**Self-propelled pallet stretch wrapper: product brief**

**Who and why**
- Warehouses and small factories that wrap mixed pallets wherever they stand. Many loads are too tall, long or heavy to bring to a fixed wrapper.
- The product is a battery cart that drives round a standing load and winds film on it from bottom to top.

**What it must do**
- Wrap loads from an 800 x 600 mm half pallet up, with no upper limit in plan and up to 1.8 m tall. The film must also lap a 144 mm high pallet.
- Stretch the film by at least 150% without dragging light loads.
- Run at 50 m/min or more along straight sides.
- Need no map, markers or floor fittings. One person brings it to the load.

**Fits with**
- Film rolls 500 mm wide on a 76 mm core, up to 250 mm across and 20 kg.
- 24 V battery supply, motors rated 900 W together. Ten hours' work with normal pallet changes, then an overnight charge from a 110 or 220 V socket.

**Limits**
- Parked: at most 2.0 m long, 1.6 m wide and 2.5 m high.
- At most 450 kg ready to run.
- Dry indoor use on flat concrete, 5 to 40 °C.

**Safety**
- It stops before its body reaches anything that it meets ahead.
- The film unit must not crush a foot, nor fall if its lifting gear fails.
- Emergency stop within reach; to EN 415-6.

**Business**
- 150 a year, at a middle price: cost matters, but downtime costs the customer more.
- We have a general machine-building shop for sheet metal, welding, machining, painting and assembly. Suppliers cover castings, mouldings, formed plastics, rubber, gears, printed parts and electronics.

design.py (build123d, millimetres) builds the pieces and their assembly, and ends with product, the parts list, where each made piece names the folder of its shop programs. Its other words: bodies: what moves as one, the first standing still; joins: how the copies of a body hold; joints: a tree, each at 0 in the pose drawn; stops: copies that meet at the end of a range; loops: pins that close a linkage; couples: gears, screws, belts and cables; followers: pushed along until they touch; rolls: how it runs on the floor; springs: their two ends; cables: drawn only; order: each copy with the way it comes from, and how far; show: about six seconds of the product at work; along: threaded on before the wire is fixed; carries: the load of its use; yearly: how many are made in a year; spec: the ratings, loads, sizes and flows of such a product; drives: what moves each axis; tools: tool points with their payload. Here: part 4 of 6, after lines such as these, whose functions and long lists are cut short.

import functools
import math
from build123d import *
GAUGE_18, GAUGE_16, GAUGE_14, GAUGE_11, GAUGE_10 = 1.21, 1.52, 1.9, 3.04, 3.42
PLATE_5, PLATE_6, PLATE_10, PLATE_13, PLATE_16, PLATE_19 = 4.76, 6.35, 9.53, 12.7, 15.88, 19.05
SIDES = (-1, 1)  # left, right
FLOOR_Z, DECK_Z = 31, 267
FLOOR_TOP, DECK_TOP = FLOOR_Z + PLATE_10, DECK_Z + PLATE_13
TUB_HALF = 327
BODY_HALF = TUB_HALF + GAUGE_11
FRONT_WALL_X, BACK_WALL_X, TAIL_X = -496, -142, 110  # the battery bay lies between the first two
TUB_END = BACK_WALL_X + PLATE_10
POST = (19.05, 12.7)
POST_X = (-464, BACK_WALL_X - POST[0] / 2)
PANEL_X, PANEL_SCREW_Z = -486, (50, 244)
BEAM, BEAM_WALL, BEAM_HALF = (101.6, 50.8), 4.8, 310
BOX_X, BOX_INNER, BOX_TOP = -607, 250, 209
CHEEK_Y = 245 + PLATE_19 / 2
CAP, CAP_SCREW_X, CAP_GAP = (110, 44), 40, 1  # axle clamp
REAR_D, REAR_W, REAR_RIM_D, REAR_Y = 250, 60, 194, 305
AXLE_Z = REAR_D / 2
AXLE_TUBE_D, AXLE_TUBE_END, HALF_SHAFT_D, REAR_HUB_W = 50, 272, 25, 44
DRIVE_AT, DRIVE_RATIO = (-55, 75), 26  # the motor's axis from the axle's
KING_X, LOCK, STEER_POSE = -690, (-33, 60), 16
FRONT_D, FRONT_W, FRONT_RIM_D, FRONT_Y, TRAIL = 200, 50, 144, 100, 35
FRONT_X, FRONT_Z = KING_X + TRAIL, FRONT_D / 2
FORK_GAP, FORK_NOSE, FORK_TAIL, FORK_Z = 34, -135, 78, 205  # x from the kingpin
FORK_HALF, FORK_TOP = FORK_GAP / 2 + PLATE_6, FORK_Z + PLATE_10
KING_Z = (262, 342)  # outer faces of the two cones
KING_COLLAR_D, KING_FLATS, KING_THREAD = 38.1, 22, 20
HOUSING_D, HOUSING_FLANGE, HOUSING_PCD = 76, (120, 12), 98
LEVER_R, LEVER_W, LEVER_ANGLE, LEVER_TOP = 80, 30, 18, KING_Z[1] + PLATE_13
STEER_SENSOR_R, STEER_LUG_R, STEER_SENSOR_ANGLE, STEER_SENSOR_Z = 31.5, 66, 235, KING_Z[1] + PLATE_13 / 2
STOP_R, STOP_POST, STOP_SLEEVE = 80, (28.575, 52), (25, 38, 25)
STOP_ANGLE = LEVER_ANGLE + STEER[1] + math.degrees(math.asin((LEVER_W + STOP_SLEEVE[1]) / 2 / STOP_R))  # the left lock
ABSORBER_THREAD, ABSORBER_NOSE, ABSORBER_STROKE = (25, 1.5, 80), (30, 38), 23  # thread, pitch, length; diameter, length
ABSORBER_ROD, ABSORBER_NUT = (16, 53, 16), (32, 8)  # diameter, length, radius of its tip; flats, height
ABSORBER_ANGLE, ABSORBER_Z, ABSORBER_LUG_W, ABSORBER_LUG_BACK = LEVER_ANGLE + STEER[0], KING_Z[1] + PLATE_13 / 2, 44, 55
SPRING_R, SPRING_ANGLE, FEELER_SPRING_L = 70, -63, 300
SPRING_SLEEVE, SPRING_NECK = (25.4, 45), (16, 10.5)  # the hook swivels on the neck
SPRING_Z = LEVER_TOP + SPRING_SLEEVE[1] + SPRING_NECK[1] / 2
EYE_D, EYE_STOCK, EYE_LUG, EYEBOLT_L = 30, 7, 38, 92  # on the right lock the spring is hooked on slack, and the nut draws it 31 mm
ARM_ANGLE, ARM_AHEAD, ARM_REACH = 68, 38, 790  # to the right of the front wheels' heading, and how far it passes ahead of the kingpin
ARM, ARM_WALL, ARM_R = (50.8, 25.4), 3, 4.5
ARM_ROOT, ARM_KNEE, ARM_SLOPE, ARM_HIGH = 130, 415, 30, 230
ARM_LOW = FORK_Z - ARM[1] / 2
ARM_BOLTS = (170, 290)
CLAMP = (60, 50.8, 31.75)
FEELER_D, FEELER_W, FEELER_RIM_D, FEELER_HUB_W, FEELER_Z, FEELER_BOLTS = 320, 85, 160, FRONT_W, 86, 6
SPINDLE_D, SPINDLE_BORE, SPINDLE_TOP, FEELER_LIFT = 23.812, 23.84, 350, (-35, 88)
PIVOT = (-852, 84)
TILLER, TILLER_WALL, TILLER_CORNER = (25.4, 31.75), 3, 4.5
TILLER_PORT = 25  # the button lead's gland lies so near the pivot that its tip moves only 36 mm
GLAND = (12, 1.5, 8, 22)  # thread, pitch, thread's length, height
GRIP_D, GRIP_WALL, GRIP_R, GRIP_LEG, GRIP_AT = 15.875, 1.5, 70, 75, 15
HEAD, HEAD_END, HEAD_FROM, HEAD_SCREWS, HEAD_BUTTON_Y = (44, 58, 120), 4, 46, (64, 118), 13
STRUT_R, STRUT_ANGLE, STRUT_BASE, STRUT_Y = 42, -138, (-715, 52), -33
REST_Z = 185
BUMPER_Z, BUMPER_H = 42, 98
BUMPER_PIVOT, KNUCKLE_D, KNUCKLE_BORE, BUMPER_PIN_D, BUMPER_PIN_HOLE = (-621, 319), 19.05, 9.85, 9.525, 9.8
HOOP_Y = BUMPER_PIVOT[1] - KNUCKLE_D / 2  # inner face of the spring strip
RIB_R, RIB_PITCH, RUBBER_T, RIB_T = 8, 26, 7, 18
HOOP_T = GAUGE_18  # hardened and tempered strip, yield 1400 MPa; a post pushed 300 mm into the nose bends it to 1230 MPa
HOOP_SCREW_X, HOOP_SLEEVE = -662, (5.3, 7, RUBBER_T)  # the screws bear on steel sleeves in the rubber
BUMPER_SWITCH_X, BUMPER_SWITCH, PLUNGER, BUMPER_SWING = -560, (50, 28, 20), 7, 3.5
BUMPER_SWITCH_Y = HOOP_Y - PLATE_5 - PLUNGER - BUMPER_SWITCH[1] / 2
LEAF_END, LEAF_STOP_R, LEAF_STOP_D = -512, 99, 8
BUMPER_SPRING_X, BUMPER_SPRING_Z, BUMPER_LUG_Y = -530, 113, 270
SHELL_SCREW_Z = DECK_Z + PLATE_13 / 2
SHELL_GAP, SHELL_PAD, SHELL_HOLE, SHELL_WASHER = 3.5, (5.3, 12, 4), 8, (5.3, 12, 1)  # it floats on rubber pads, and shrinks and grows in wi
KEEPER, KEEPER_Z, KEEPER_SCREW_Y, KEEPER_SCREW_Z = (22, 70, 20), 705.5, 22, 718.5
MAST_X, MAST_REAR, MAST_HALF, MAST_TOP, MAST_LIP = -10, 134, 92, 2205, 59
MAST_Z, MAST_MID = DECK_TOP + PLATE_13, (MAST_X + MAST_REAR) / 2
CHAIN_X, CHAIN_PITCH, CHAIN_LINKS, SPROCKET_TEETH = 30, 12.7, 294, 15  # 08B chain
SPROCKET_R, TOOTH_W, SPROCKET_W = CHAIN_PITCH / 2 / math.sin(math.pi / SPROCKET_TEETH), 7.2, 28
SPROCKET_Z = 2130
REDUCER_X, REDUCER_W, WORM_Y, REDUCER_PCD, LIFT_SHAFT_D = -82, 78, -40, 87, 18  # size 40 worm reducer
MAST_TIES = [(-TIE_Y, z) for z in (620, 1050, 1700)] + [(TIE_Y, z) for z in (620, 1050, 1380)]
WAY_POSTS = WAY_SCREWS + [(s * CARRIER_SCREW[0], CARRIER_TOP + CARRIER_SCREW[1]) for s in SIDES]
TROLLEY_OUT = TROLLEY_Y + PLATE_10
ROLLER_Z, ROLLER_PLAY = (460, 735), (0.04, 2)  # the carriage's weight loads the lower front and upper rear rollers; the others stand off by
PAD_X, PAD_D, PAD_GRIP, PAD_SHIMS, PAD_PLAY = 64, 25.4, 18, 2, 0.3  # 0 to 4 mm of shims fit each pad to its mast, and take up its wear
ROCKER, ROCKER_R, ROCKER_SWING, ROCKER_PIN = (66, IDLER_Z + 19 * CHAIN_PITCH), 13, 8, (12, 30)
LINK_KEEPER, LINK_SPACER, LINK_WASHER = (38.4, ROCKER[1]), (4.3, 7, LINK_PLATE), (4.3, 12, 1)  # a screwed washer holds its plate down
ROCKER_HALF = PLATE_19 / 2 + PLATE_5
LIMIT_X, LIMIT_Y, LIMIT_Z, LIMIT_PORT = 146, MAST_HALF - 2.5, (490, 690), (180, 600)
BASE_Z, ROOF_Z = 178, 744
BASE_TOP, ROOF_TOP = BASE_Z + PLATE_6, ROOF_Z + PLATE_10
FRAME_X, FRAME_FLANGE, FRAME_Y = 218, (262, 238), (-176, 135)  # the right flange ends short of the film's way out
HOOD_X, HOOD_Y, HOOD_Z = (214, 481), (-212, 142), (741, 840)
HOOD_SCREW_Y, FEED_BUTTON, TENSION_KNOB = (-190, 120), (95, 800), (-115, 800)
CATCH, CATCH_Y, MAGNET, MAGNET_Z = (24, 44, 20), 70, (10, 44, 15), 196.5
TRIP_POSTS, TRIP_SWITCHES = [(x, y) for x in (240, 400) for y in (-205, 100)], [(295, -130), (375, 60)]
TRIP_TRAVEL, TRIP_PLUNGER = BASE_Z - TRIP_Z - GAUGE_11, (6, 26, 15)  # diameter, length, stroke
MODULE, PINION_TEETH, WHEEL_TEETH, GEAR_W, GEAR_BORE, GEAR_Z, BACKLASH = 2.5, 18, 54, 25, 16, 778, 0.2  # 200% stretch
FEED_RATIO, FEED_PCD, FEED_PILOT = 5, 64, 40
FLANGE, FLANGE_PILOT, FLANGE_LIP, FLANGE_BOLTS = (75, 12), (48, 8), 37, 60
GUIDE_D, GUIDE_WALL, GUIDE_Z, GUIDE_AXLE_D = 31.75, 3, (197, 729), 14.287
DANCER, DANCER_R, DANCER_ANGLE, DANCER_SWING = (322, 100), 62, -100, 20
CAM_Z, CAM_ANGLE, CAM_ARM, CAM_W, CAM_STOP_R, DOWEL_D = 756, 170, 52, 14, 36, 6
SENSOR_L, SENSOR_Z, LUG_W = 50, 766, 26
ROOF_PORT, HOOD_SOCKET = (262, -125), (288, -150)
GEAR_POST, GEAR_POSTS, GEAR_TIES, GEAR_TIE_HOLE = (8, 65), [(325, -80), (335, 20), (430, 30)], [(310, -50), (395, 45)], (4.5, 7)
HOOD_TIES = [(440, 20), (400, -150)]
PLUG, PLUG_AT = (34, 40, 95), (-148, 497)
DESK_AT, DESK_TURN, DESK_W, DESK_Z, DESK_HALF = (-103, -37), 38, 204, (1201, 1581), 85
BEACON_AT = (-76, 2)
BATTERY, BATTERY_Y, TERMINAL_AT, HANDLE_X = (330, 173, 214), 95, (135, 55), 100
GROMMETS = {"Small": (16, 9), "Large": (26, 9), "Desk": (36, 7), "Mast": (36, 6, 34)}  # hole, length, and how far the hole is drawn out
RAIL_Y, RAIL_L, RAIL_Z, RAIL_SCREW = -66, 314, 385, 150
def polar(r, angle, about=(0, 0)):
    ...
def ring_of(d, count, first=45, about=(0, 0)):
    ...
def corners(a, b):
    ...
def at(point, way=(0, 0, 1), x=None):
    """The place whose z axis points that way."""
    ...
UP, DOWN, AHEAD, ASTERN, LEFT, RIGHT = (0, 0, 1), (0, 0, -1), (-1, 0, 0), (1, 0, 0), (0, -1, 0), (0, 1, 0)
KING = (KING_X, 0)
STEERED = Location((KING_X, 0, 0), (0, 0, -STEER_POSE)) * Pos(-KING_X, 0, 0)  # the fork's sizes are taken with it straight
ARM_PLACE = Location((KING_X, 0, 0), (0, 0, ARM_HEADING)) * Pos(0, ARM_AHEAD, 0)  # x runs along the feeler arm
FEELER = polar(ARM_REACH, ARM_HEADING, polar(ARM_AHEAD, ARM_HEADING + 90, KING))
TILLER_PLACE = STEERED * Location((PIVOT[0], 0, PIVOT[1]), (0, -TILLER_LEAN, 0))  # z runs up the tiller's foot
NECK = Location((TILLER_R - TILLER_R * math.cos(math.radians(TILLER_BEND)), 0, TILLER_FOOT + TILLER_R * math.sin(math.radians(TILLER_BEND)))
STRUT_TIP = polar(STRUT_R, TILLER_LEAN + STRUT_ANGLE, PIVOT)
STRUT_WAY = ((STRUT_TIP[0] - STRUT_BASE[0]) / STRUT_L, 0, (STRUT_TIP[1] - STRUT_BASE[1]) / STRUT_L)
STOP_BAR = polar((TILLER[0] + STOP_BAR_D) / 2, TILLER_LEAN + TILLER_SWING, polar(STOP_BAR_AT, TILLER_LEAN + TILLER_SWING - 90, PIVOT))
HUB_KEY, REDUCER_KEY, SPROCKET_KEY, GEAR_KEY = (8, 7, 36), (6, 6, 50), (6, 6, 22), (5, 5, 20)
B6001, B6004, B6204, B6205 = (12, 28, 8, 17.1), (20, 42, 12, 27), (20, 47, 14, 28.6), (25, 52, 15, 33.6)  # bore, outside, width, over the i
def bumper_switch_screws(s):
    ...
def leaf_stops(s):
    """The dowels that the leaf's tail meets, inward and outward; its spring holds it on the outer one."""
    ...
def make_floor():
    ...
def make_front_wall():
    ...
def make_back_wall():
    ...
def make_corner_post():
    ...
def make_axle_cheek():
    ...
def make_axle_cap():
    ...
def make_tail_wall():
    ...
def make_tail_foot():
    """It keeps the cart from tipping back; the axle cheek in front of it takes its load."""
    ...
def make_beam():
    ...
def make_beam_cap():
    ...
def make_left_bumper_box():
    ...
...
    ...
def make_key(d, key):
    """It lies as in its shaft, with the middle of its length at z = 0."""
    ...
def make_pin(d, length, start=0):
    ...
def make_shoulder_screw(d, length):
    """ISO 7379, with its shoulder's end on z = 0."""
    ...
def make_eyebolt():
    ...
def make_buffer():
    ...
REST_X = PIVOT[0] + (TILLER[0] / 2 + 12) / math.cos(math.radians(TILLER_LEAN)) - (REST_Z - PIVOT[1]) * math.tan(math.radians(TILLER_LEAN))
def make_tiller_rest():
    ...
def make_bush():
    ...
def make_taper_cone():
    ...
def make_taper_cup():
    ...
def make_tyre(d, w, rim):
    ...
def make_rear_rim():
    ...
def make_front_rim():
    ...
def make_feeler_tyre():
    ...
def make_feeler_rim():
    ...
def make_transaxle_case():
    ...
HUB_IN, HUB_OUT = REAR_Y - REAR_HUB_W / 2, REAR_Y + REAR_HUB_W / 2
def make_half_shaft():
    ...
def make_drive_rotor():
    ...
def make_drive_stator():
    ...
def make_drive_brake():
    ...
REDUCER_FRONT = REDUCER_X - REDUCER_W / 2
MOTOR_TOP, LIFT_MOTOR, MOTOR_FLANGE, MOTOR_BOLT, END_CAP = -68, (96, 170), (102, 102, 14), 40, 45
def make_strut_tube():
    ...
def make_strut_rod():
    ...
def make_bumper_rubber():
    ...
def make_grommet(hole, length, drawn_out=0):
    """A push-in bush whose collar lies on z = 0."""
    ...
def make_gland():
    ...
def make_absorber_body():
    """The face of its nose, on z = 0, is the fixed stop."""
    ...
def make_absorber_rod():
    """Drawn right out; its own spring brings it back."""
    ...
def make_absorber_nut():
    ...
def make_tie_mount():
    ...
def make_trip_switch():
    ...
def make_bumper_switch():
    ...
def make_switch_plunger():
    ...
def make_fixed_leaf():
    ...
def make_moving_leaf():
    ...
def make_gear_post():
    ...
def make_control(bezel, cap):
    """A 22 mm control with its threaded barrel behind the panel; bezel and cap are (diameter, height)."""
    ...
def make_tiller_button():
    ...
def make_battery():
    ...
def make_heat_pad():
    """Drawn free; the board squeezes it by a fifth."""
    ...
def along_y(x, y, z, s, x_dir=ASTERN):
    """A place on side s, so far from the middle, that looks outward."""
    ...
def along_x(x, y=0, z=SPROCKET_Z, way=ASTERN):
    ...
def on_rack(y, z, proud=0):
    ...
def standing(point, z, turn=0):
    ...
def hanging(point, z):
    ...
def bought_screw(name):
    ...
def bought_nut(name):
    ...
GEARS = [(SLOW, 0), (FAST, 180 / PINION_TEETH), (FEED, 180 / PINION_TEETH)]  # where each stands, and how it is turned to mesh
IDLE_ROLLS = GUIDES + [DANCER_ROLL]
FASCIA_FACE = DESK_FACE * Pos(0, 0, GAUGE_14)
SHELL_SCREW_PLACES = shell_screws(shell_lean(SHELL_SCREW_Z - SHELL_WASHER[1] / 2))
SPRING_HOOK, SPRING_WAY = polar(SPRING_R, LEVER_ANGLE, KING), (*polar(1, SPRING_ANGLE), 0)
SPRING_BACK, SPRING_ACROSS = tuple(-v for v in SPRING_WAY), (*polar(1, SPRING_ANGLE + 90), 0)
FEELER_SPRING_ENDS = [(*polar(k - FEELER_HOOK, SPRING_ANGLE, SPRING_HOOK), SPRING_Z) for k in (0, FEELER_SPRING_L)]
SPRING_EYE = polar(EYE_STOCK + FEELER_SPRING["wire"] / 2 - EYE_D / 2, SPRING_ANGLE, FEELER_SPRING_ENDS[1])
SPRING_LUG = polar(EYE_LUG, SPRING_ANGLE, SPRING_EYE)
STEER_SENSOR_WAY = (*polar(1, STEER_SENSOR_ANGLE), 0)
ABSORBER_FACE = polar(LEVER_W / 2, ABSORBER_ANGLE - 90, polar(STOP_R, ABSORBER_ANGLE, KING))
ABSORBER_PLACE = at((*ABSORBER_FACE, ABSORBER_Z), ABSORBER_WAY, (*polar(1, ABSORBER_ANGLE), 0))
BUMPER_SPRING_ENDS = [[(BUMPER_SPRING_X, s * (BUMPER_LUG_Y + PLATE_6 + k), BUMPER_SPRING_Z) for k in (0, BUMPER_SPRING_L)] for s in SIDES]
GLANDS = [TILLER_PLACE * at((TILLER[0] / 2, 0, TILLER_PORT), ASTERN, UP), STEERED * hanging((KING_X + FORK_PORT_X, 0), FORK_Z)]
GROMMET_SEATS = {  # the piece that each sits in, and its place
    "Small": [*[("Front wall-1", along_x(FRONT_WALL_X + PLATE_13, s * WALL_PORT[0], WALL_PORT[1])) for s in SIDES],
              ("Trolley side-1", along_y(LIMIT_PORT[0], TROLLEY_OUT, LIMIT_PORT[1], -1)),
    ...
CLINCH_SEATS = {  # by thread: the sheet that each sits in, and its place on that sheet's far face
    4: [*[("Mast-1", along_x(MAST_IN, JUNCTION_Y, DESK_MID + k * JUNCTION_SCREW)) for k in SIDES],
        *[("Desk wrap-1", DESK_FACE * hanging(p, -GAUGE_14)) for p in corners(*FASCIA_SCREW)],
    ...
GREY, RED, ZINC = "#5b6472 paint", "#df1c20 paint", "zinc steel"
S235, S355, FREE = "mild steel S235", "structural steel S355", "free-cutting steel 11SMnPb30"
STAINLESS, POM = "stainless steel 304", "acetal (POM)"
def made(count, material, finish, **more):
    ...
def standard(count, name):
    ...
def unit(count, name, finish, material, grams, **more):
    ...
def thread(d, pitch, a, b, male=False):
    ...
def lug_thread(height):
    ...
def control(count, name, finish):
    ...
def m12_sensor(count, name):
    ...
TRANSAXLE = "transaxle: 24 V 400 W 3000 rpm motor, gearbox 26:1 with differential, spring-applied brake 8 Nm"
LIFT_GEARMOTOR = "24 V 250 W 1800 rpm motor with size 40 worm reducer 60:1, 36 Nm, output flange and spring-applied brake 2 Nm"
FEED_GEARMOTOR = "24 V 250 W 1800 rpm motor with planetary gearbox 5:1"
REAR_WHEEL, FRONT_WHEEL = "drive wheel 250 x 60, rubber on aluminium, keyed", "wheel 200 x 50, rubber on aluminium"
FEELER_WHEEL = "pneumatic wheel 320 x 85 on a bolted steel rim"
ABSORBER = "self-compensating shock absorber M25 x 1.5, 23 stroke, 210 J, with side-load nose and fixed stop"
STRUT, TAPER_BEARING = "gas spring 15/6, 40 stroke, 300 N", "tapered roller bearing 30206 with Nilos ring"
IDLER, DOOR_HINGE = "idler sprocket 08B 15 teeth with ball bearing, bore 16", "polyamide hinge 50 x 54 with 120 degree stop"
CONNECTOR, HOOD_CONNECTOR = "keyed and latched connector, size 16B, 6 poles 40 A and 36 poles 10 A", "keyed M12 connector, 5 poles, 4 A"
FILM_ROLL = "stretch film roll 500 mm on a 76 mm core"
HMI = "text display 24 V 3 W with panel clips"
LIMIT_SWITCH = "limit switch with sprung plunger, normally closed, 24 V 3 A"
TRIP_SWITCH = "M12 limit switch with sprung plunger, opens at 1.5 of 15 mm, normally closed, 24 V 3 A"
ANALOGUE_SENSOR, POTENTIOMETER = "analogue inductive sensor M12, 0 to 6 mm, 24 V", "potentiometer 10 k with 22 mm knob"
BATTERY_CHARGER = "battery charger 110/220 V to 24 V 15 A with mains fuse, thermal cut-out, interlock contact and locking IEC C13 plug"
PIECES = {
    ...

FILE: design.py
    "Steering lug": made(1, S235, GREY, threads=[lug_thread(STEER_SENSOR_Z - DECK_TOP)]),
    "Side panel": made(2, S235, GREY), "Panel screw": standard(8, "ISO7380 M6x12"),
    # traction
    "Transaxle case": unit(1, TRANSAXLE, "aluminium", "aluminium A380", 6500, threads=[thread(10, 1.5, (TUB_END, 0, 0), (TUB_END + 24, 0, 0))]),
    "Drive stator": unit(1, TRANSAXLE, "black paint", S235, 4200), "Drive rotor": unit(1, TRANSAXLE, "copper", S235, 2600),
    "Drive brake": unit(1, TRANSAXLE, ZINC, S235, 1300),
    "Half shaft": unit(2, TRANSAXLE, "steel", "steel C45", 3200, threads=[thread(10, 1.5, (0, 0, HUB_OUT - 0.5), (0, 0, HUB_OUT - 26))]),
    "Axle cap": made(2, S235, ZINC), "Cap screw": standard(4, "ISO4762 M10x60"), "Torque screw": standard(1, "ISO4017 M10x25"),
    "Hub key": unit(2, "parallel key DIN 6885 A 8x7x36", "steel", "steel C45", 15),
    "Rear rim": unit(2, REAR_WHEEL, "#d8d8dc paint", "aluminium A380", 1900), "Rear tyre": unit(2, REAR_WHEEL, "black rubber", "rubber NR", 1400),
    "Hub washer": made(2, S235, ZINC), "Hub bolt": standard(2, "ISO4017 M10x25"),
    "Hub lock washer": unit(2, "wedge lock washer pair DIN 25201 M10", ZINC, "steel C45", 2),
    # steering
    "Kingpin housing": made(1, S355, ZINC), "Housing screw": standard(4, "ISO4762 M8x25"),
    "Kingpin cup": unit(2, TAPER_BEARING, "steel", "bearing steel 100Cr6", 75), "Kingpin cone": unit(2, TAPER_BEARING, "steel", "bearing steel 100Cr6", 155),
    "Kingpin": made(1, S355, GREY, threads=[thread(KING_THREAD, 1.5, (0, 0, KING_SHOULDER + 26), (0, 0, KING_SHOULDER + 3), True)]),
    "Fork cheek": made(2, S235, GREY), "Fork nose": made(1, S235, GREY), "Fork plate": made(1, S235, GREY, threads=[thread(*GLAND[:2], (FORK_PORT_X, 0, 0), (FORK_PORT_X, 0, PLATE_10))]),
    "Stop bar": made(1, S235, GREY), "Front axle": made(1, S355, GREY),
    "Steering lever": made(1, S355, ZINC), "Kingpin washer": standard(1, "ISO7089 M20"), "Kingpin nut": standard(2, "ISO4035 M20x1.5"),
    "Spring bolt": standard(1, "ISO4017 M12x70"), "Spring washer": standard(1, "ISO7089 M12"), "Spring sleeve": made(1, "alloy steel 42CrMo4", "blackened steel"),
    "Feeler spring": made(1, "spring steel", "blackened steel"), "Steering sensor": m12_sensor(1, ANALOGUE_SENSOR),
    "Eyebolt": unit(1, "eyebolt M10 x 80", ZINC, S235, 70, threads=[thread(10, 1.5, (0, 0, -16), (0, 0, -EYEBOLT_L), True)]), "Eyebolt nut": standard(2, "ISO4032 M10"),
    "Stop sleeve": unit(1, "rubber sleeve 25 x 38 x 25", "black rubber", "rubber NR", 20),
    "Absorber body": unit(1, ABSORBER, "blackened steel", "steel C45", 340,
                          threads=[thread(*ABSORBER_THREAD[:2], (0, 0, -ABSORBER_NOSE[1]), (0, 0, -ABSORBER_NOSE[1] - ABSORBER_THREAD[2]), True)]),
    "Absorber rod": unit(1, ABSORBER, "steel", "steel C45", 80),
    "Absorber nut": unit(1, "lock nut M25 x 1.5", "blackened steel", "steel C45", 25, threads=[thread(*ABSORBER_THREAD[:2], (0, 0, 0), (0, 0, ABSORBER_NUT[1]))]),
    "Front rim": unit(2, FRONT_WHEEL, "#d8d8dc paint", "aluminium A380", 1100), "Front tyre": unit(2, FRONT_WHEEL, "black rubber", "rubber NR", 900),
    "Wheel bearing inner": standard(6, "BEARING 6204"), "Wheel bearing outer": standard(6, "BEARING 6204"),
    "Wheel spacer": made(3, FREE, ZINC), "Axle washer": unit(4, "washer ISO 7093 M8", ZINC, S235, 6), "Axle bolt": standard(3, "ISO4017 M8x20"),
    # feeler
    "Arm root": made(1, S235, GREY), "Arm crank": made(1, S235, GREY), "Arm tip": made(1, S235, GREY),
    "Arm clamp": made(1, S235, GREY, threads=[thread(10, 1.5, (CLAMP[0] / 2, 0, 0), (SPINDLE_BORE / 2, 0, 0))]),
    "Arm sleeve": made(2, S235, GREY), "Arm bolt": standard(2, "ISO4017 M10x50"), "Arm nut": standard(2, "ISO7040 M10"),
    "Clamp screw": standard(1, "ISO4017 M10x25"), "Clamp nut": standard(1, "ISO4035 M10"),
    "Feeler spindle": made(1, STAINLESS, "stainless steel"),
    "Feeler rim": unit(1, FEELER_WHEEL, "#1c2c6c paint", S235, 1100), "Feeler tyre": unit(1, FEELER_WHEEL, "black rubber", "rubber NR", 1300),
    # tiller
    "Tiller": made(1, S235, GREY, threads=[thread(*GLAND[:2], (TILLER[0] / 2, 0, TILLER_PORT), (TILLER[0] / 2 - TILLER_WALL, 0, TILLER_PORT))]),
    "Cable gland": (2, dict(bought="GLAND M12", finish="black plastic")), "Tiller sleeve": made(1, S235, GREY), "Tiller lug": made(1, S235, GREY), "Grip": made(2, S235, GREY),
    "Switch head": made(1, "PA12", "#5b6472 plastic"), "Head screw": standard(2, "ISO7380 M3x10"),
    "Tiller button": unit(2, "push button 16 mm, 24 V 1 A, snap-in", "green plastic", "PA6", 8),
    "Pivot bolt": unit(1, "ISO4014 M10x60", ZINC, "bolt steel 23MnB4", 48, threads=[thread(10, 1.5, (0, 0, -34), (0, 0, -60), True)]), "Pivot nut": standard(1, "ISO7040 M10"),
    "Tiller rest": unit(1, "polyurethane buffer 24 with M8 stud", "#d98a2b rubber", "rubber NBR", 25, threads=[thread(8, 1.25, (0, 0, -12), (0, 0, -34), True)]),
    "Rest nut": standard(1, "ISO4032 M8"),
    "Strut tube": unit(1, STRUT, "black paint", S235, 70), "Strut rod": unit(1, STRUT, "chrome", "steel C45", 35),
    "Strut screw": unit(1, "shoulder screw ISO 7379 8x16 M6", ZINC, "bolt steel 23MnB4", 14, threads=[thread(6, 1, (0, 0, 0), (0, 0, -11), True)]),
    "Tail screw": unit(1, "shoulder screw ISO 7379 8x25 M6", ZINC, "bolt steel 23MnB4", 18, threads=[thread(6, 1, (0, 0, 0), (0, 0, -11), True)]),
    # bumper
    "Bumper strip": made(1, "spring steel", "black paint"),
    "Bumper rubber": unit(1, "four-rib bumper profile 98 x 18, sold by the metre", "black rubber", "rubber EPDM", 2500),
    "Bumper knuckle": made(2, S235, ZINC), "Bumper leaf": made(2, S235, ZINC), "Bumper pin": made(2, FREE, ZINC), "Bumper clip": standard(4, "DIN6799 8"),
    "Leaf stop": standard(4, "ISO2338 8x24"), "Bumper screw": standard(8, "ISO7380 M5x20"), "Bumper nut": standard(8, "ISO7040 M5"),
    "Bumper sleeve": unit(8, "spacer sleeve 5.3 x 7 x 7", ZINC, S235, 1), "Bumper washer": standard(4, "ISO7089 M5"),
    "Bumper spring": made(2, "spring steel", "blackened steel"), "Bumper guide screw": standard(2, "ISO4017 M5x40"),
    "Bumper switch": unit(2, LIMIT_SWITCH, "#2d4f8f plastic", "PA6", 60, threads=[thread(4, 0.7, (k * 17, 0, 0), (k * 17, 0, 12)) for k in SIDES]),
    "Switch plunger": unit(2, LIMIT_SWITCH, "steel", STAINLESS, 6), "Switch screw": standard(4, "ISO7380 M4x20"),
    # covers
    "Shell": made(1, "ABS", "#e41b1b plastic"), "Shell screw": standard(8, "ISO7380 M5x20"), "Lid": made(1, "ABS", "#d5d5da plastic"),
    "Shell washer": unit(8, "washer 5.3 x 12 x 1", ZINC, S235, 0.7), "Shell pad": unit(8, "self-adhesive rubber washer 5.3 x 12 x 4", "black rubber", "rubber EPDM", 0.4),
    "Lid keeper": made(1, S235, GREY), "Keeper screw": standard(2, "ISO7380 M5x8"),
    # mast and lift
    "Mast": made(1, S235, GREY), "Mast foot": made(1, S235, GREY), "Strip lug": made(1, S235, GREY), "Jack lug": made(1, S235, GREY), "Catch ladder": made(1, S355, GREY),
    "Foot bolt": standard(4, "ISO4017 M10x30"), "Foot washer": standard(4, "ISO7089 M10"), "Mast cap": made(1, S235, GREY), "Mast screw": standard(4, "ISO7380 M5x12"),
    "Buffer": unit(4, "rubber buffer 30 x 15 with M8 stud", "black rubber", "rubber NR", 35, threads=[thread(8, 1.25, (0, 0, 0), (0, 0, -10), True)]),
    "Cover strip": made(1, "galvanised steel DX51D", ZINC), "Strip screw": standard(4, "ISO7380 M5x10"),
    "Cable way": made(1, "galvanised steel DX51D", ZINC), "Way post": standard(len(WAY_POSTS), "STANDOFF M4x20"), "Way screw": standard(2, "ISO7380 M4x8"),
    "Limit flag": made(2, S235, "#77775f paint"), "Flag screw": standard(4, "ISO7380 M5x8"),
    "Reducer case": unit(1, LIFT_GEARMOTOR, "#1b2028 paint", "aluminium A380", 1700, threads=[thread(8, 1.25, (MAST_X, *p), (MAST_X - 12, *p)) for p in ring_of(REDUCER_PCD, 4)]
                         + [thread(6, 1, (REDUCER_X + u, WORM_Y + v, MOTOR_TOP), (REDUCER_X + u, WORM_Y + v, MOTOR_TOP + 12)) for u, v in corners(MOTOR_BOLT, MOTOR_BOLT)]),
    "Reducer plate": unit(1, LIFT_GEARMOTOR, "aluminium", "aluminium 1050-H14", 2), "Reducer plug": unit(1, LIFT_GEARMOTOR, "brass", "brass C360", 6),
    "Lift motor screw": standard(4, "ISO4762 M6x20"),
    "Reducer cover": unit(1, LIFT_GEARMOTOR, "aluminium", "aluminium A380", 40), "Worm wheel": unit(1, LIFT_GEARMOTOR, "bronze", "phosphor bronze", 650),
    "Lift stator": unit(1, LIFT_GEARMOTOR, "#26323f paint", S235, 3200), "Lift rotor": unit(1, LIFT_GEARMOTOR, "copper", S235, 2000),
    "Lift brake": unit(1, LIFT_GEARMOTOR, ZINC, S235, 900),
    "Reducer bolt": standard(4, "ISO4017 M8x16"), "Lift shaft": made(1, "alloy steel 42CrMo4", "blackened steel"),
    "Reducer key": unit(1, "parallel key DIN 6885 A 6x6x50", "steel", "steel C45", 14), "Sprocket key": unit(1, "parallel key DIN 6885 A 6x6x22", "steel", "steel C45", 6),
    "Sprocket": unit(1, "sprocket 08B 15 teeth, bore 18, keyed", "blackened steel", "steel C45", 330),
    "End washer": unit(5, "washer DIN 440 M6", ZINC, S235, 5), "End screw": standard(5, "ISO4762 M6x16"),
    "End lock washer": unit(5, "wedge lock washer pair DIN 25201 M6", ZINC, "steel C45", 0.8),
    "Chain": unit(1, "roller chain 08B-1, 294 links", "blackened steel", "steel C45", 2600),
    "Tensioner": made(1, S235, ZINC), "Idler pin": made(1, S355, ZINC), "Idler clip": standard(1, "DIN6799 12"),
    "Idler": unit(1, IDLER, "blackened steel", "steel C45", 200), "Idler ring": unit(1, IDLER, "steel", "bearing steel 100Cr6", 45),
    "Tensioner bolt": standard(2, "ISO4017 M8x16"), "Tensioner washer": standard(2, "ISO7089 M8"), "Jack screw": standard(1, "ISO4017 M8x45"),
    # trolley
    "Trolley side": made(2, S235, RED, threads=[thread(12, 1, (LIMIT_X, -PLATE_10 / 2, z), (LIMIT_X, PLATE_10 / 2, z)) for z in LIMIT_Z]),
    "Chain bracket": made(1, S355, RED), "Trolley mount": made(1, S235, RED), "Tie bar": made(1, S235, RED), "Cable duct": made(1, S235, RED),
    "Duct grommet": unit(2, "push-in grommet for a 25.4 x 12.7 tube", "black rubber", "rubber EPDM", 1),
    "Chain anchor": made(2, S355, ZINC), "Catch pawl": made(1, S355, ZINC), "Pawl spring": made(1, "spring steel", "blackened steel"),
    "Anchor screw": unit(1, "shoulder screw ISO 7379 12x30 M10", ZINC, "bolt steel 23MnB4", 52, threads=[thread(10, 1.5, (0, 0, 0), (0, 0, -16), True)]),
    "Anchor nut": standard(1, "ISO7040 M10"), "Anchor shim": unit(2, "shim ring DIN 988 12 x 18 x 1.5", "blackened steel", "spring steel", 1.7),
    "Chain link": unit(1, "duplex connecting link 08B-2", "blackened steel", "steel C45", 10), "Link screw": standard(1, "ISO7380 M4x8"),
    "Link spacer": unit(1, "spacer sleeve 4.3 x 7 x 1.5", ZINC, S235, 0.3), "Link washer": unit(1, "washer ISO 7093 M4", ZINC, S235, 0.8),
    "Energy chain": unit(1, "energy chain 15 x 28, bend radius 48, 54 links", "black plastic", "PA6-GF30", 215),
    "Energy chain end": unit(1, "end bracket for a 15 x 28 energy chain", "black plastic", "PA6-GF30", 5),
    "Carrier screw": standard(2, "ISO7380 M4x10"), "Carrier end screw": standard(2, "ISO7380 M4x8"),
    "Roller pin": made(8, S355, RED), "Trolley roller": made(8, POM, "white plastic"), "Roller clip": standard(8, "DIN6799 9"),
    "Roller bearing inner": standard(8, "BEARING 6001"), "Roller bearing outer": standard(8, "BEARING 6001"),
    "Side pad": made(4, POM, "white plastic"), "Pad shim": unit(4, "laminated shim washer 6.4 x 24, peeled to fit", "steel", STAINLESS, 6.5),
    "Pad washer": standard(4, "ISO7089 M6"), "Pad screw": standard(4, "ISO4762 M6x30"),
    "Limit sensor": m12_sensor(2, "inductive proximity sensor M12, flush, 4 mm, normally closed, 24 V"), "Sensor nut": standard(7, "ISO4035 M12x1"),
    "Mount bolt": standard(4, "ISO4017 M10x25"),
    # film carriage
    "Carriage base": made(1, S235, RED, threads=[thread(12, 1, (*p, PLATE_6), (*p, 0)) for p in TRIP_SWITCHES]),
    "Carriage frame": made(1, S235, RED), "Frame doubler": made(2, S235, RED), "Frame ledge": made(1, S235, RED),
    "Guard post": made(1, S235, RED), "Carriage roof": made(1, S235, RED, threads=[thread(12, 1, (*HOOD_SOCKET, PLATE_10), (*HOOD_SOCKET, 0))]),
    "Sensor lug": made(2, S235, RED, threads=[lug_thread(SENSOR_Z - ROOF_TOP)]),
    "Pillar": made(2, FREE, ZINC), "Pillar screw": standard(2, "ISO4762 M8x25"), "Pillar foot screw": standard(2, "ISO10642 M8x25"), "Ledge screw": standard(3, "ISO4762 M8x20"),
    "Side cover": made(1, S235, RED), "Cover screw": standard(2, "ISO7380 M5x8"),
    "Guard door": made(1, S235, RED), "Fixed leaf": unit(2, DOOR_HINGE, "black plastic", "PA6-GF30", 22), "Moving leaf": unit(2, DOOR_HINGE, "black plastic", "PA6-GF30", 14),
    "Post screw": standard(4, "ISO7380 M4x12"), "Door screw": standard(4, "ISO7380 M4x10"),
    "Door catch": unit(1, "magnet catch 40 N with coded safety contact, 24 V", "black plastic", "PA6", 60), "Catch screw": standard(2, "ISO4762 M4x25"),
    "Door magnet": unit(1, "coded magnet for the catch", "black plastic", "PA6", 20, threads=[thread(4, 0.7, (MAGNET[0], s * 14, 0), (0, s * 14, 0)) for s in SIDES]),
    "Magnet screw": standard(2, "ISO7380 M4x10"),
    "Trip plate": made(1, "aluminium 5052-H32", "black paint"), "Trip post": standard(4, "STANDOFF M5x22"),
    "Trip washer": unit(4, "washer ISO 7093 M5", ZINC, S235, 1.4), "Trip screw": standard(4, "ISO7380 M5x10"),
    "Trip switch": unit(2, TRIP_SWITCH, "nickel", "brass C360", 30, threads=[thread(12, 1, (0, 0, 0), (0, 0, SENSOR_L), True)]),
    "Trip plunger": unit(2, TRIP_SWITCH, "steel", STAINLESS, 6),
    "Hood": made(1, S235, RED), "Hood screw": standard(4, "ISO7380 M5x12"),
    "Hood socket": unit(1, HOOD_CONNECTOR, "nickel", "brass C360", 18, threads=[thread(12, 1, (0, 0, 0), (0, 0, -PLATE_10), True), thread(12, 1, (0, 0, 14), (0, 0, 5), True)]),
    "Hood plug": unit(1, HOOD_CONNECTOR, "black plastic", "PA6", 14, threads=[thread(12, 1, (0, 0, 5), (0, 0, 14))]),
    "Gear cover": made(1, "ABS", "black plastic"), "Gear cover screw": standard(len(GEAR_POSTS), "ISO7380 M5x10"),
    "Gear post": unit(len(GEAR_POSTS), "hexagon spacer M5 x 65, male and female", ZINC, FREE, 27,
                      threads=[thread(5, 0.8, (0, 0, 0), (0, 0, -8), True), thread(5, 0.8, (0, 0, GEAR_POST[1]), (0, 0, GEAR_POST[1] - 12))]),
    "Stretch core": made(2, S355, "steel"), "Stretch cover": made(2, "rubber NBR", "#3a3a3c rubber"), "Lower journal": made(2, S355, RED), "Upper journal": made(2, S355, "steel"),
    "Lower bearing inner": standard(2, "BEARING 6205"), "Lower bearing outer": standard(2, "BEARING 6205"),
    "Upper bearing inner": standard(2, "BEARING 6004"), "Upper bearing outer": standard(2, "BEARING 6004"),
    "Flange housing": made(2, FREE, "blackened steel"), "Gear spacer": made(2, FREE, "blackened steel"),
    "Flange screw": standard(4, "ISO4762 M6x20"), "Flange washer": unit(4, "washer DIN 440 M6", ZINC, S235, 5),
    "Gear wheel": made(1, "steel C45", "blackened steel"), "Pinion": made(2, "steel C45", "blackened steel"),
    "Gear key": unit(3, "parallel key DIN 6885 A 5x5x20", "steel", "steel C45", 4),
    "Feed gearhead": unit(1, FEED_GEARMOTOR, "aluminium", S235, 1300, threads=[thread(6, 1, (*p, 0), (*p, -14)) for p in ring_of(FEED_PCD, 4)]),
    "Feed output": unit(1, FEED_GEARMOTOR, "steel", "steel C45", 500, threads=[thread(6, 1, (0, 0, GEAR_Z - ROOF_Z + GEAR_W - 0.5), (0, 0, GEAR_Z - ROOF_Z + 6))]),
    "Feed stator": unit(1, FEED_GEARMOTOR, "black paint", S235, 2000), "Feed rotor": unit(1, FEED_GEARMOTOR, "copper", S235, 1200), "Motor screw": standard(4, "ISO4762 M6x20"),
    "Guide roller": made(3, "aluminium 6061-T6", "polished aluminium"), "Guide axle": made(2, FREE, "blackened steel"), "Dancer axle": made(1, FREE, "blackened steel"),
    "Guide bearing inner": standard(6, "BEARING 6001"), "Guide bearing outer": standard(6, "BEARING 6001"), "Guide screw": standard(6, "ISO10642 M6x20"),
    "Dancer shaft": made(1, S235, ZINC), "Dancer arm": made(2, S235, ZINC), "Dancer cam": made(1, S235, ZINC),
    "Cross pin": unit(1, "spring pin ISO 8752 4 x 32", "blackened steel", "spring steel", 2),
    "Dancer bush": unit(2, "sintered bronze flanged bush 12 x 16 x 8", "bronze", "sintered bronze", 7), "Cam stop": standard(2, "ISO2338 6x24"),
    "Cam pin": standard(1, "ISO4762 M6x30"), "Spring post": standard(1, "ISO4762 M6x40"), "Post nut": standard(2, "ISO4032 M6"),
    "Dancer spring": made(1, "spring steel", "blackened steel"),
    "Cam sensor": m12_sensor(1, ANALOGUE_SENSOR), "Photocell": m12_sensor(1, "diffuse photocell M12, 1 m, 24 V"),
    "Feed button": control(1, "push button 22 mm, 24 V 3 A", "black plastic"), "Tension knob": control(1, POTENTIOMETER, "black plastic"),
    "Socket": unit(1, CONNECTOR, "#b9b9bc paint", "aluminium A380", 110, threads=[thread(4, 0.7, (0, k * PLUG_SCREW, 0), (0, k * PLUG_SCREW, 6)) for k in SIDES]),
    "Plug": unit(1, CONNECTOR, "#b9b9bc paint", "aluminium A380", 170), "Socket screw": standard(2, "ISO7380 M4x8"),
    "Roll spindle": made(1, STAINLESS, "stainless steel"), "Spindle screw": standard(1, "ISO7380 M10x25"), "Thrust disc": made(1, STAINLESS, "stainless steel"),
    "Lower cone": made(1, POM, "black plastic"), "Upper cone": made(1, POM, "black plastic"), "Cone screw": standard(1, "ISO4762 M8x35"),
    "Spindle collar": made(1, FREE, "blackened steel"), "Collar screw": standard(1, "ISO4026 M6x6"),
    "Film core": unit(1, FILM_ROLL, "#c9a27c card", "card", 700, prop=True), "Film": unit(1, FILM_ROLL, "#f2f2f4 plastic", "LDPE", 11000, prop=True),
    # control box
    "Desk wrap": made(1, S235, GREY), "Desk back": made(1, S235, GREY), "Desk top": made(1, S235, GREY), "Desk bottom": made(1, S235, GREY),
    "Desk screw": standard(4, "ISO7380 M6x10"), "Fascia": made(1, "aluminium 5052-H32", "#f0f0f4 paint"), "Fascia screw": standard(4, "ISO7380 M4x6"),
    "Junction strip": unit(1, "terminal strip, 24 ways, 24 V 10 A", "grey plastic", "PA6 V0", 90), "Junction screw": standard(2, "ISO7380 M4x12"),
    "Charge lamp": control(1, "pilot lamp 22 mm, 24 V 0.5 W", "#9fd3c0 plastic"), "Power switch": control(1, "on-off switch 22 mm, 24 V 10 A", "#6d6f76 plastic"),
    "Speed knob": control(2, POTENTIOMETER, "black plastic"), "Push button": control(2, "push button 22 mm, 24 V 3 A", "#e6ecf6 plastic"),
    "Reset button": control(1, "push button 22 mm, 24 V 3 A", "#e6ecf6 plastic"),
    "Stop button": control(1, "emergency stop 22 mm, normally closed, 24 V 10 A", "red plastic"), "Stop collar": unit(1, "emergency stop legend ring 46", "yellow plastic", "ABS", 2),
    "Control nut": unit(12, "panel ring nut M22x1", "black plastic", "PA6", 3, threads=[thread(22, 1, (0, 0, 0), (0, 0, 6))]),
    "Display": unit(1, HMI, "#b9aaa6 plastic", "ABS", 160), "Screen": unit(1, HMI, "#f4f6f4 plastic", "acrylic", 10),
    "Beacon base": unit(1, "LED beacon 24 V 2 W", "black plastic", "PA6", 45, threads=[thread(22, 1, (0, 0, 0), (0, 0, -16), True), thread(56, 1.5, (0, 0, 24), (0, 0, 14), True)]),
    "Beacon lens": unit(1, "screw-on beacon lens", "red plastic", "PC", 35, threads=[thread(56, 1.5, (0, 0, 14), (0, 0, 26))]),
    # electrics
    "Battery": unit(2, "sealed lead-acid battery 12 V 100 Ah with handles", "#2a2a2c plastic", "ABS", 31000,
                    threads=[thread(8, 1.25, (k * TERMINAL_AT[0], TERMINAL_AT[1], BATTERY[2] + 6), (k * TERMINAL_AT[0], TERMINAL_AT[1], BATTERY[2] - 10)) for k in SIDES]),
    "Pole bolt": standard(4, "ISO4017 M8x12"), "Battery strap": made(1, S235, ZINC), "Strap rod": standard(1, "ROD M8x240"), "Strap nut": standard(1, "ISO7040 M8"),
    "Charger": unit(1, BATTERY_CHARGER, "black paint", "aluminium 6063-T6", 2200), "Mains plug": unit(1, BATTERY_CHARGER, "black plastic", "PVC", 15),
    "Charger screw": standard(4, "ISO4762 M5x12"),
    "Inlet": control(1, "mains inlet 250 V 10 A, 22 mm, with cap", "black plastic"),
    "Rack": made(1, "aluminium 5052-H32", "aluminium"), "Rack screw": standard(2, "ISO4762 M6x12"), "Standoff": standard(12, "STANDOFF M3x14"),
    "Heat block": made(3, "aluminium 6061-T6", "aluminium"), "Heat screw": standard(6, "ISO7380 M4x10"),
    "Heat pad": unit(3, "soft insulating thermal pad 76 x 38 x 1.78, 3 W/mK, self-adhesive", "grey rubber", "silicone", 12),
    "Speed board": made(3, "FR4", "green"), "Board screw": standard(12, "ISO7380 M3x6"),
    "Rail": unit(1, "mounting rail TS 35 x 7.5, 314 long", ZINC, "galvanised steel DX51D", 105), "Device screw": standard(len(RACK_SCREWS), "ISO7380 M4x10"),
    "PLC": unit(1, "PLC 24 V 6 W, 16 inputs, 12 analogue inputs, 12 outputs, 3 analogue outputs, rail clip", "#c9c9c4 plastic", "PC-ABS V0", 550),
    "Safety relay": unit(1, "programmable safety relay 24 V 3 W, 12 inputs, monitored manual reset, four contacts 6 A, status output, rail clip", "yellow plastic", "PA6 V0", 320),
    "Battery monitor": unit(1, "battery monitor 24 V 0.5 W, 0 to 10 V output and low-voltage contact, rail clip", "grey plastic", "PA6 V0", 70),
    "Yaw sensor": unit(1, "yaw-rate sensor 24 V 1 W, 100 degrees a second each way, 0 to 10 V output, rail clip", "grey plastic", "PA6 V0", 90),
    "Lift relay": unit(1, "changeover relay 24 V 60 A with coil diode", "black plastic", "PA6-GF30 V0", 70),
    "Terminals": unit(1, "distribution terminals 24 V 80 A with maxi blade fuses 40, 20, 20, 20 and 5 A, rail clip", "grey plastic", "PA6 V0", 260),
    "Contactor": unit(1, "DC contactor 24 V 100 A with mirror contact and precharge resistor", "black plastic", "PA6-GF30 V0", 480),
    "Fuse": unit(1, "strip fuse 60 A in its holder", "black plastic", "PA6-GF30 V0", 110),
    "Earth screw": standard(1, "ISO4762 M6x12"), "Earth lock washer": unit(1, "serrated lock washer DIN 6798 A M6", ZINC, "spring steel", 0.4),
    "Earth lug": unit(1, "ring lug M6 for 1.5 mm2", "brass", "brass C360", 1.2),
    "Tie mount": unit(len(MAST_TIES) + 1 + len(HOOD_TIES), "self-adhesive cable tie mount 28 x 28", "black plastic", "PA6", 3),
    **{f"M{m} clinch nut": standard(len(seats), f"CLINCH M{m}") for m, seats in CLINCH_SEATS.items()},
    **{f"{size} grommet": unit(len(seats), f"push-in grommet for a {GROMMETS[size][0]} mm hole", "black rubber", "rubber EPDM", 3) for size, seats in GROMMET_SEATS.items()},
}

if __name__ == "__main__":
    post, cheek, beam_cap, box_top, side_panel = make_corner_post(), make_axle_cheek(), make_beam_cap(), make_box_top(), make_side_panel()
    tail_foot = make_tail_foot()
    half_shaft, axle_cap, hub_key, hub_washer = make_half_shaft(), make_axle_cap(), make_key(HALF_SHAFT_D, HUB_KEY), make_hub_washer()
    rear_rim, rear_tyre = make_rear_rim(), make_tyre(REAR_D, REAR_W, REAR_RIM_D)
    front_rim, front_tyre = make_front_rim(), make_tyre(FRONT_D, FRONT_W, FRONT_RIM_D)
    cup, cone, fork_cheek, buffer, grip, tiller_button = make_taper_cup(), make_taper_cone(), make_fork_cheek(), make_buffer(), make_grip(), make_tiller_button()
    knuckle, leaf, bumper_pin, bumper_clip, bumper_switch = make_bumper_knuckle(), make_bumper_leaf(), make_bumper_pin(), make_e_clip(8, 16, 1), make_bumper_switch()
    flag, trolley_side, roller_pin, roller, roller_clip, pad = make_limit_flag(), make_trolley_side(), make_roller_pin(), make_trolley_roller(), make_e_clip(9, 18.5, 1.1), make_side_pad()
    doubler, lug, pillar, fixed_leaf, moving_leaf = make_frame_doubler(), make_sensor_lug(), make_pillar(), make_fixed_leaf(), make_moving_leaf()
    core, cover, lower_journal, upper_journal = make_stretch_core(), make_stretch_cover(), make_lower_journal(), make_upper_journal()
    flange_housing, pinion, gear_key, gear_post = make_flange_housing(), make_pinion(), make_key(GEAR_BORE, GEAR_KEY), make_gear_post()
    guide_roller, guide_axle, dancer_arm, bush, cam_stop = make_guide_roller(), make_guide_axle(), make_dancer_arm(), make_bush(), make_pin(DOWEL_D, 24)
    sensor, button, knob = make_pin(12, SENSOR_L, -SENSOR_L), make_control((29, 7), (23, 4)), make_control((29, 5), (22, 17))
    arm_sleeve, tie_mount, grommets = make_arm_sleeve(), make_tie_mount(), {size: make_grommet(*GROMMETS[size]) for size in GROMMETS}
    battery, board, spacer, plunger, gear_spacer = make_battery(), make_speed_board(), make_wheel_spacer(), make_switch_plunger(), make_gear_spacer()
    bumper_lug, bumper_spring, anchor, gland = make_bumper_lug(), make_bumper_spring(), make_chain_anchor(), make_gland()
    trip_switch, trip_plunger, heat_block, heat_pad = make_trip_switch(), make_pin(*TRIP_PLUNGER[:2]), make_heat_block(), make_heat_pad()

    beam_at = (FRONT_WALL_X - BEAM[0] / 2, DECK_Z - BEAM[1] / 2)
    drive_axis = at((DRIVE_AT[0], 0, AXLE_Z + DRIVE_AT[1]), RIGHT, ASTERN)
    tapers = [standing(KING, KING_Z[0]), hanging(KING, KING_Z[1])]

    wheel_bearings = ([STEERED * along_y(FRONT_X, y, FRONT_Z, s) for s in SIDES for y in (FRONT_Y - FRONT_W / 2, FRONT_Y + FRONT_W / 2 - B6204[2])]
                      + [standing(FEELER, z) for z in (FEELER_Z + FEELER_HUB_W / 2 - B6204[2], FEELER_Z - FEELER_HUB_W / 2)])
    front_hubs = [STEERED * along_y(FRONT_X, FRONT_Y, FRONT_Z, s) for s in SIDES]
    axle_ends = [hub * Pos(0, 0, FRONT_W / 2) for hub in front_hubs] + [hanging(FEELER, FEELER_Z - FEELER_HUB_W / 2)]
    head = TILLER_PLACE * NECK * Pos(0, 0, HEAD_FROM)
    hoop = [Pos(0, 0, BUMPER_Z) * place for place in hoop_screws()]
    switches = [standing((BUMPER_SWITCH_X, s * BUMPER_SWITCH_Y), FLOOR_TOP, 90 - 90 * s) for s in SIDES]
    lift_motor = Pos(REDUCER_X, WORM_Y, SPROCKET_Z + MOTOR_TOP)
    shaft_ends = [along_x(REDUCER_FRONT, way=AHEAD), along_x(CHAIN_X + TOOTH_W / 2)] + [standing(p, GEAR_Z + GEAR_W) for p, _ in GEARS]
    flange_seats = [standing(p, ROOF_TOP + FLANGE[1]) for p in FLANGE_SCREWS]
    pads = [along_y(PAD_X, TROLLEY_OUT + PAD_SHIMS, z, s) for s in SIDES for z in ROLLER_Z]
    steering_sensor = lambda r: at((*polar(r, STEER_SENSOR_ANGLE, KING), STEER_SENSOR_Z), STEER_SENSOR_WAY)
    rocker_pin = along_x(CHAIN_X - ROCKER_PIN[1] / 2, *ROCKER)
    link_keeper = along_x(CHAIN_X + ROCKER_HALF, *LINK_KEEPER)
    guide_bearings = [standing(p, z) for p in IDLE_ROLLS for z in (GUIDE_Z[0], GUIDE_Z[1] - B6001[2])]
    cam = standing(DANCER, CAM_Z, CAM_ANGLE)
    connector = at((FRAME_X, *PLUG_AT), AHEAD, LEFT)
    feed_button, tension_knob = [at((HOOD_X[1], *p), ASTERN) for p in (FEED_BUTTON, TENSION_KNOB)]
    panel = [FASCIA_FACE * Pos(u, v) for u, v in CONTROLS]
    beacon = standing(BEACON_AT, DESK_Z[1])
    rail = lambda y: on_rack(y, RAIL_Z)

    assembly = Compound(children=[
        Pos(0, 0, FLOOR_Z) * make_floor(),  # Floor-1
        Pos(FRONT_WALL_X, 0, FLOOR_TOP) * make_front_wall(),  # Front wall-1
        Pos(BACK_WALL_X, 0, FLOOR_TOP) * make_back_wall(),  # Back wall-1
        *[Pos(x, s * (TUB_HALF - POST[1] / 2), FLOOR_TOP) * post for s in SIDES for x in POST_X],  # Corner post
        *[Pos(0, s * CHEEK_Y, AXLE_Z) * cheek for s in SIDES],  # Axle cheek
        Pos(TAIL_X, 0, FLOOR_Z) * make_tail_wall(),  # Tail wall-1
        *[Pos(0, s * CHEEK_Y, 0) * tail_foot for s in SIDES],  # Tail foot
        Pos(beam_at[0], 0, beam_at[1]) * make_beam(),  # Beam-1
        *[Pos(beam_at[0], s * (BEAM_HALF + PLATE_5 / 2), beam_at[1]) * beam_cap for s in SIDES],  # Beam cap
        Pos(0, 0, FLOOR_TOP) * make_left_bumper_box(),  # Left bumper box-1
        Pos(0, 0, FLOOR_TOP) * make_right_bumper_box(),  # Right bumper box-1
        *[Location((0, 0, BOX_TOP - PLATE_5 / 2), (turn, 0, 0)) * box_top for turn in (180, 0)],  # Box top
        Pos(0, 0, DECK_Z) * make_deck(),  # Deck-1
        standing(polar(STOP_R, STOP_ANGLE, KING), DECK_TOP) * make_stop_post(),  # Stop post-1
        standing(polar(ABSORBER_LUG_BACK, ABSORBER_ANGLE - 90, ABSORBER_FACE), DECK_TOP, ABSORBER_ANGLE + 90) * make_absorber_lug(),  # Absorber lug-1
        standing(SPRING_LUG, DECK_TOP, SPRING_ANGLE + 90) * make_spring_lug(),  # Spring lug-1
        standing(polar(STEER_LUG_R, STEER_SENSOR_ANGLE, KING), DECK_TOP, STEER_SENSOR_ANGLE) * make_steering_lug(),  # Steering lug-1
        *[Pos(BUMPER_SPRING_X, s * (BUMPER_LUG_Y + PLATE_6 / 2), BUMPER_SPRING_Z) * bumper_lug for s in SIDES],  # Bumper lug
        *[Pos(0, s * (TUB_HALF + GAUGE_11 / 2), 0) * side_panel for s in SIDES],  # Side panel
        *[along_y(x, BODY_HALF, z, s) * bought_screw("Panel screw") for s in SIDES for x in POST_X for z in PANEL_SCREW_Z],  # Panel screw

        Pos(0, 0, AXLE_Z) * make_transaxle_case(),  # Transaxle case-1
        drive_axis * make_drive_stator(),  # Drive stator-1
        drive_axis * make_drive_rotor(),  # Drive rotor-1
        drive_axis * make_drive_brake(),  # Drive brake-1
        *[along_y(0, 0, AXLE_Z, s) * half_shaft for s in SIDES],  # Half shaft
        *[Pos(0, s * CHEEK_Y, AXLE_Z) * axle_cap for s in SIDES],  # Axle cap
        *[hanging((k * CAP_SCREW_X, s * CHEEK_Y), AXLE_Z - CAP[1]) * bought_screw("Cap screw") for s in SIDES for k in SIDES],  # Cap screw
        at((BACK_WALL_X, 0, AXLE_Z), AHEAD) * bought_screw("Torque screw"),  # Torque screw-1
        *[along_y(0, REAR_Y, AXLE_Z, s) * hub_key for s in SIDES],  # Hub key
        *[along_y(0, REAR_Y, AXLE_Z, s) * rear_rim for s in SIDES],  # Rear rim
        *[along_y(0, REAR_Y, AXLE_Z, s) * rear_tyre for s in SIDES],  # Rear tyre
        *[along_y(0, HUB_OUT, AXLE_Z, s) * hub_washer for s in SIDES],  # Hub washer
        *[along_y(0, HUB_OUT + PLATE_5, AXLE_Z, s) * make_ring(10.7, 16.6, 2) for s in SIDES],  # Hub lock washer
        *[along_y(0, HUB_OUT + PLATE_5 + 2, AXLE_Z, s) * bought_screw("Hub bolt") for s in SIDES],  # Hub bolt

        standing(KING, DECK_TOP) * make_kingpin_housing(),  # Kingpin housing-1
        *[standing(p, DECK_TOP + HOUSING_FLANGE[1]) * bought_screw("Housing screw") for p in ring_of(HOUSING_PCD, 4, 20, KING)],  # Housing screw
        *[place * cup for place in tapers],  # Kingpin cup
        *[place * cone for place in tapers],  # Kingpin cone
        standing(KING, FORK_TOP, LEVER_ANGLE) * make_kingpin(),  # Kingpin-1
        *[STEERED * Pos(KING_X, s * (FORK_GAP + PLATE_6) / 2, 0) * fork_cheek for s in SIDES],  # Fork cheek
        STEERED * Pos(KING_X + FORK_NOSE, 0, 0) * make_fork_nose(),  # Fork nose-1
        STEERED * standing(KING, FORK_Z) * make_fork_plate(),  # Fork plate-1
        STEERED * along_y(STOP_BAR[0], 0, STOP_BAR[1], 1) * make_stop_bar(),  # Stop bar-1
        STEERED * along_y(FRONT_X, 0, FRONT_Z, 1) * make_front_axle(),  # Front axle-1
        standing(KING, KING_Z[1], LEVER_ANGLE) * make_steering_lever(),  # Steering lever-1
        standing(KING, LEVER_TOP) * make_ring(21, 37, 3),  # Kingpin washer-1
        *[standing(KING, LEVER_TOP + z) * bought_nut("Kingpin nut") for z in (3, 13)],  # Kingpin nut
        standing(SPRING_HOOK, LEVER_TOP) * make_spring_sleeve(),  # Spring sleeve-1
        standing(SPRING_HOOK, SPRING_Z + SPRING_NECK[1] / 2) * make_ring(13, 24, 2.5),  # Spring washer-1
        standing(SPRING_HOOK, SPRING_Z + SPRING_NECK[1] / 2 + 2.5) * bought_screw("Spring bolt"),  # Spring bolt-1
        steering_sensor(STEER_SENSOR_R) * Rot(180, 0, 0) * sensor,  # Steering sensor-1
        at(FEELER_SPRING_ENDS[0], SPRING_WAY, SPRING_ACROSS) * make_feeler_spring(),  # Feeler spring-1
        at((*SPRING_EYE, SPRING_Z), SPRING_BACK, UP) * make_eyebolt(),  # Eyebolt-1
        *[at((*SPRING_LUG, SPRING_Z), way) * Pos(0, 0, PLATE_13 / 2) * bought_nut("Eyebolt nut") for way in (SPRING_WAY, SPRING_BACK)],  # Eyebolt nut
        standing(polar(STOP_R, STOP_ANGLE, KING), DECK_TOP + STOP_POST[1]) * make_ring(STOP_SLEEVE[0] - 0.5, *STOP_SLEEVE[1:]),  # Stop sleeve-1
        ABSORBER_PLACE * make_absorber_body(),  # Absorber body-1
        ABSORBER_PLACE * make_absorber_rod(),  # Absorber rod-1
        ABSORBER_PLACE * hanging((0, 0), -ABSORBER_LUG_BACK - PLATE_16 / 2) * make_absorber_nut(),  # Absorber nut-1
        *[hub * front_rim for hub in front_hubs],  # Front rim
        *[hub * front_tyre for hub in front_hubs],  # Front tyre
        *[place * make_inner_ring(B6204) for place in wheel_bearings],  # Wheel bearing inner
        *[place * make_outer_ring(B6204) for place in wheel_bearings],  # Wheel bearing outer
        *[place * spacer for place in front_hubs + [standing(FEELER, FEELER_Z)]],  # Wheel spacer
        *[place * make_ring(8.4, 24, 2) for place in axle_ends],  # Axle washer
        *[place * Pos(0, 0, 2) * bought_screw("Axle bolt") for place in axle_ends],  # Axle bolt

        ARM_PLACE * Pos(ARM_ROOT, 0, ARM_LOW) * make_arm_root(),  # Arm root-1
        ARM_PLACE * Location((ARM_KNEE, 0, ARM_LOW), (0, -ARM_SLOPE, 0)) * make_arm_crank(),  # Arm crank-1
        ARM_PLACE * Pos(ARM_KNEE + ARM_CRANK_RUN, 0, ARM_HIGH) * make_arm_tip(),  # Arm tip-1
        ARM_PLACE * Pos(ARM_REACH, 0, ARM_HIGH) * make_arm_clamp(),  # Arm clamp-1
        *[ARM_PLACE * Pos(r, 0, FORK_Z - ARM[1]) * arm_sleeve for r in ARM_BOLTS],  # Arm sleeve
        *[ARM_PLACE * hanging((r, 0), FORK_Z - ARM[1]) * bought_screw("Arm bolt") for r in ARM_BOLTS],  # Arm bolt
        *[ARM_PLACE * Pos(r, 0, FORK_TOP) * bought_nut("Arm nut") for r in ARM_BOLTS],  # Arm nut
        ARM_PLACE * at((ARM_REACH + SPINDLE_D / 2 - 0.04 + 25, 0, ARM_HIGH), ASTERN) * bought_screw("Clamp screw"),  # Clamp screw-1
        ARM_PLACE * at((ARM_REACH + CLAMP[0] / 2, 0, ARM_HIGH), ASTERN) * bought_nut("Clamp nut"),  # Clamp nut-1
        standing(FEELER, FEELER_Z + FEELER_HUB_W / 2) * make_feeler_spindle(),  # Feeler spindle-1
        standing(FEELER, FEELER_Z) * make_feeler_rim(),  # Feeler rim-1
        standing(FEELER, FEELER_Z) * make_feeler_tyre(),  # Feeler tyre-1

        TILLER_PLACE * make_tiller(),  # Tiller-1
        STEERED * along_y(PIVOT[0], 0, PIVOT[1], 1) * make_tiller_sleeve(),  # Tiller sleeve-1
        TILLER_PLACE * Pos(0, (PLATE_13 - TILLER[1]) / 2, 0) * make_tiller_lug(),  # Tiller lug-1
        *[TILLER_PLACE * NECK * at((0, s * TILLER[1] / 2, GRIP_AT), (s, 0, 0), DOWN) * grip for s in SIDES],  # Grip
        head * make_switch_head(),  # Switch head-1
        *[TILLER_PLACE * NECK * at((HEAD[0] / 2 - 4, 0, z), ASTERN) * bought_screw("Head screw") for z in HEAD_SCREWS],  # Head screw
        *[head * Pos(0, s * HEAD_BUTTON_Y, HEAD[2]) * tiller_button for s in SIDES],  # Tiller button
        STEERED * along_y(PIVOT[0], FORK_HALF, PIVOT[1], -1) * bought_screw("Pivot bolt"),  # Pivot bolt-1
        STEERED * along_y(PIVOT[0], FORK_HALF, PIVOT[1], 1) * bought_nut("Pivot nut"),  # Pivot nut-1
        STEERED * at((REST_X, 0, REST_Z), AHEAD) * make_tiller_rest(),  # Tiller rest-1
        STEERED * at((KING_X + FORK_NOSE, 0, REST_Z), AHEAD) * bought_nut("Rest nut"),  # Rest nut-1
        STEERED * at((STRUT_BASE[0], STRUT_Y, STRUT_BASE[1]), STRUT_WAY, Vector(RIGHT).cross(Vector(STRUT_WAY))) * make_strut_tube(),  # Strut tube-1
        STEERED * at((STRUT_TIP[0], STRUT_Y, STRUT_TIP[1]), STRUT_WAY, Vector(RIGHT).cross(Vector(STRUT_WAY))) * make_strut_rod(),  # Strut rod-1
        STEERED * along_y(STRUT_BASE[0], FORK_HALF, STRUT_BASE[1], -1) * make_shoulder_screw(8, 16),  # Strut screw-1
        STEERED * along_y(STRUT_TIP[0], TILLER[1] / 2, STRUT_TIP[1], -1) * make_shoulder_screw(8, 25),  # Tail screw-1
        *[place * gland for place in GLANDS],  # Cable gland

        Pos(0, 0, BUMPER_Z) * make_bumper_strip(),  # Bumper strip-1
        Pos(0, 0, BUMPER_Z) * make_bumper_rubber(),  # Bumper rubber-1
        *[Pos(BUMPER_PIVOT[0], s * BUMPER_PIVOT[1], FLOOR_TOP) * knuckle for s in SIDES],  # Bumper knuckle
        *[Pos(0, s * (HOOP_Y - PLATE_5 / 2), BUMPER_Z) * leaf for s in SIDES],  # Bumper leaf
        *[Pos(BUMPER_PIVOT[0], s * BUMPER_PIVOT[1], FLOOR_Z) * bumper_pin for s in SIDES],  # Bumper pin
        *[standing(p, FLOOR_Z) * make_pin(LEAF_STOP_D, 24) for s in SIDES for p in leaf_stops(s)],  # Leaf stop
        *[Pos(BUMPER_PIVOT[0], s * BUMPER_PIVOT[1], z) * bumper_clip for s in SIDES for z in (FLOOR_Z - 1.82, BOX_TOP + 0.02)],  # Bumper clip
        *[place * Pos(0, 0, HOOP_T) * make_ring(*HOOP_SLEEVE) for place in hoop],  # Bumper sleeve
        *[place * Pos(0, 0, HOOP_T + RUBBER_T) * bought_screw("Bumper screw") for place in hoop],  # Bumper screw
        *[place * hanging((0, 0), 0) * make_ring(5.3, 10, 1) for place in hoop[4:]],  # Bumper washer
        *[place * hanging((0, 0), -PLATE_5 if k < 4 else -1) * bought_nut("Bumper nut") for k, place in enumerate(hoop)],  # Bumper nut
        *[at(ends[0], (0, s, 0)) * bumper_spring for ends, s in zip(BUMPER_SPRING_ENDS, SIDES)],  # Bumper spring
        *[at((BUMPER_SPRING_X, s * BUMPER_LUG_Y, BUMPER_SPRING_Z), (0, -s, 0)) * bought_screw("Bumper guide screw") for s in SIDES],  # Bumper guide screw
        *[place * bumper_switch for place in switches],  # Bumper switch
        *[place * plunger for place in switches],  # Switch plunger
        *[hanging(p, FLOOR_Z) * bought_screw("Switch screw") for s in SIDES for p in bumper_switch_screws(s)],  # Switch screw

        make_shell(),  # Shell-1
        *[at((*p, SHELL_SCREW_Z), way) * make_ring(*SHELL_PAD) for p, way in shell_screws(DECK_INSET)],  # Shell pad
        *[at((*p, SHELL_SCREW_Z), way) * make_ring(*SHELL_WASHER) for p, way in SHELL_SCREW_PLACES],  # Shell washer
        *[at((*p, SHELL_SCREW_Z), way) * Pos(0, 0, SHELL_WASHER[2]) * bought_screw("Shell screw") for p, way in SHELL_SCREW_PLACES],  # Shell screw
        make_lid(),  # Lid-1
        Pos(MAST_X, 0, KEEPER_Z) * make_lid_keeper(),  # Lid keeper-1
        *[at((MAST_X - GAUGE_14, s * KEEPER_SCREW_Y, KEEPER_SCREW_Z), AHEAD) * bought_screw("Keeper screw") for s in SIDES],  # Keeper screw

        Pos(0, 0, MAST_Z) * make_mast(),  # Mast-1
        Pos(0, 0, DECK_TOP) * make_mast_foot(),  # Mast foot-1
        Pos(MAST_REAR - GAUGE_11 - PLATE_6, 0, MAST_Z) * make_strip_lug(),  # Strip lug-1
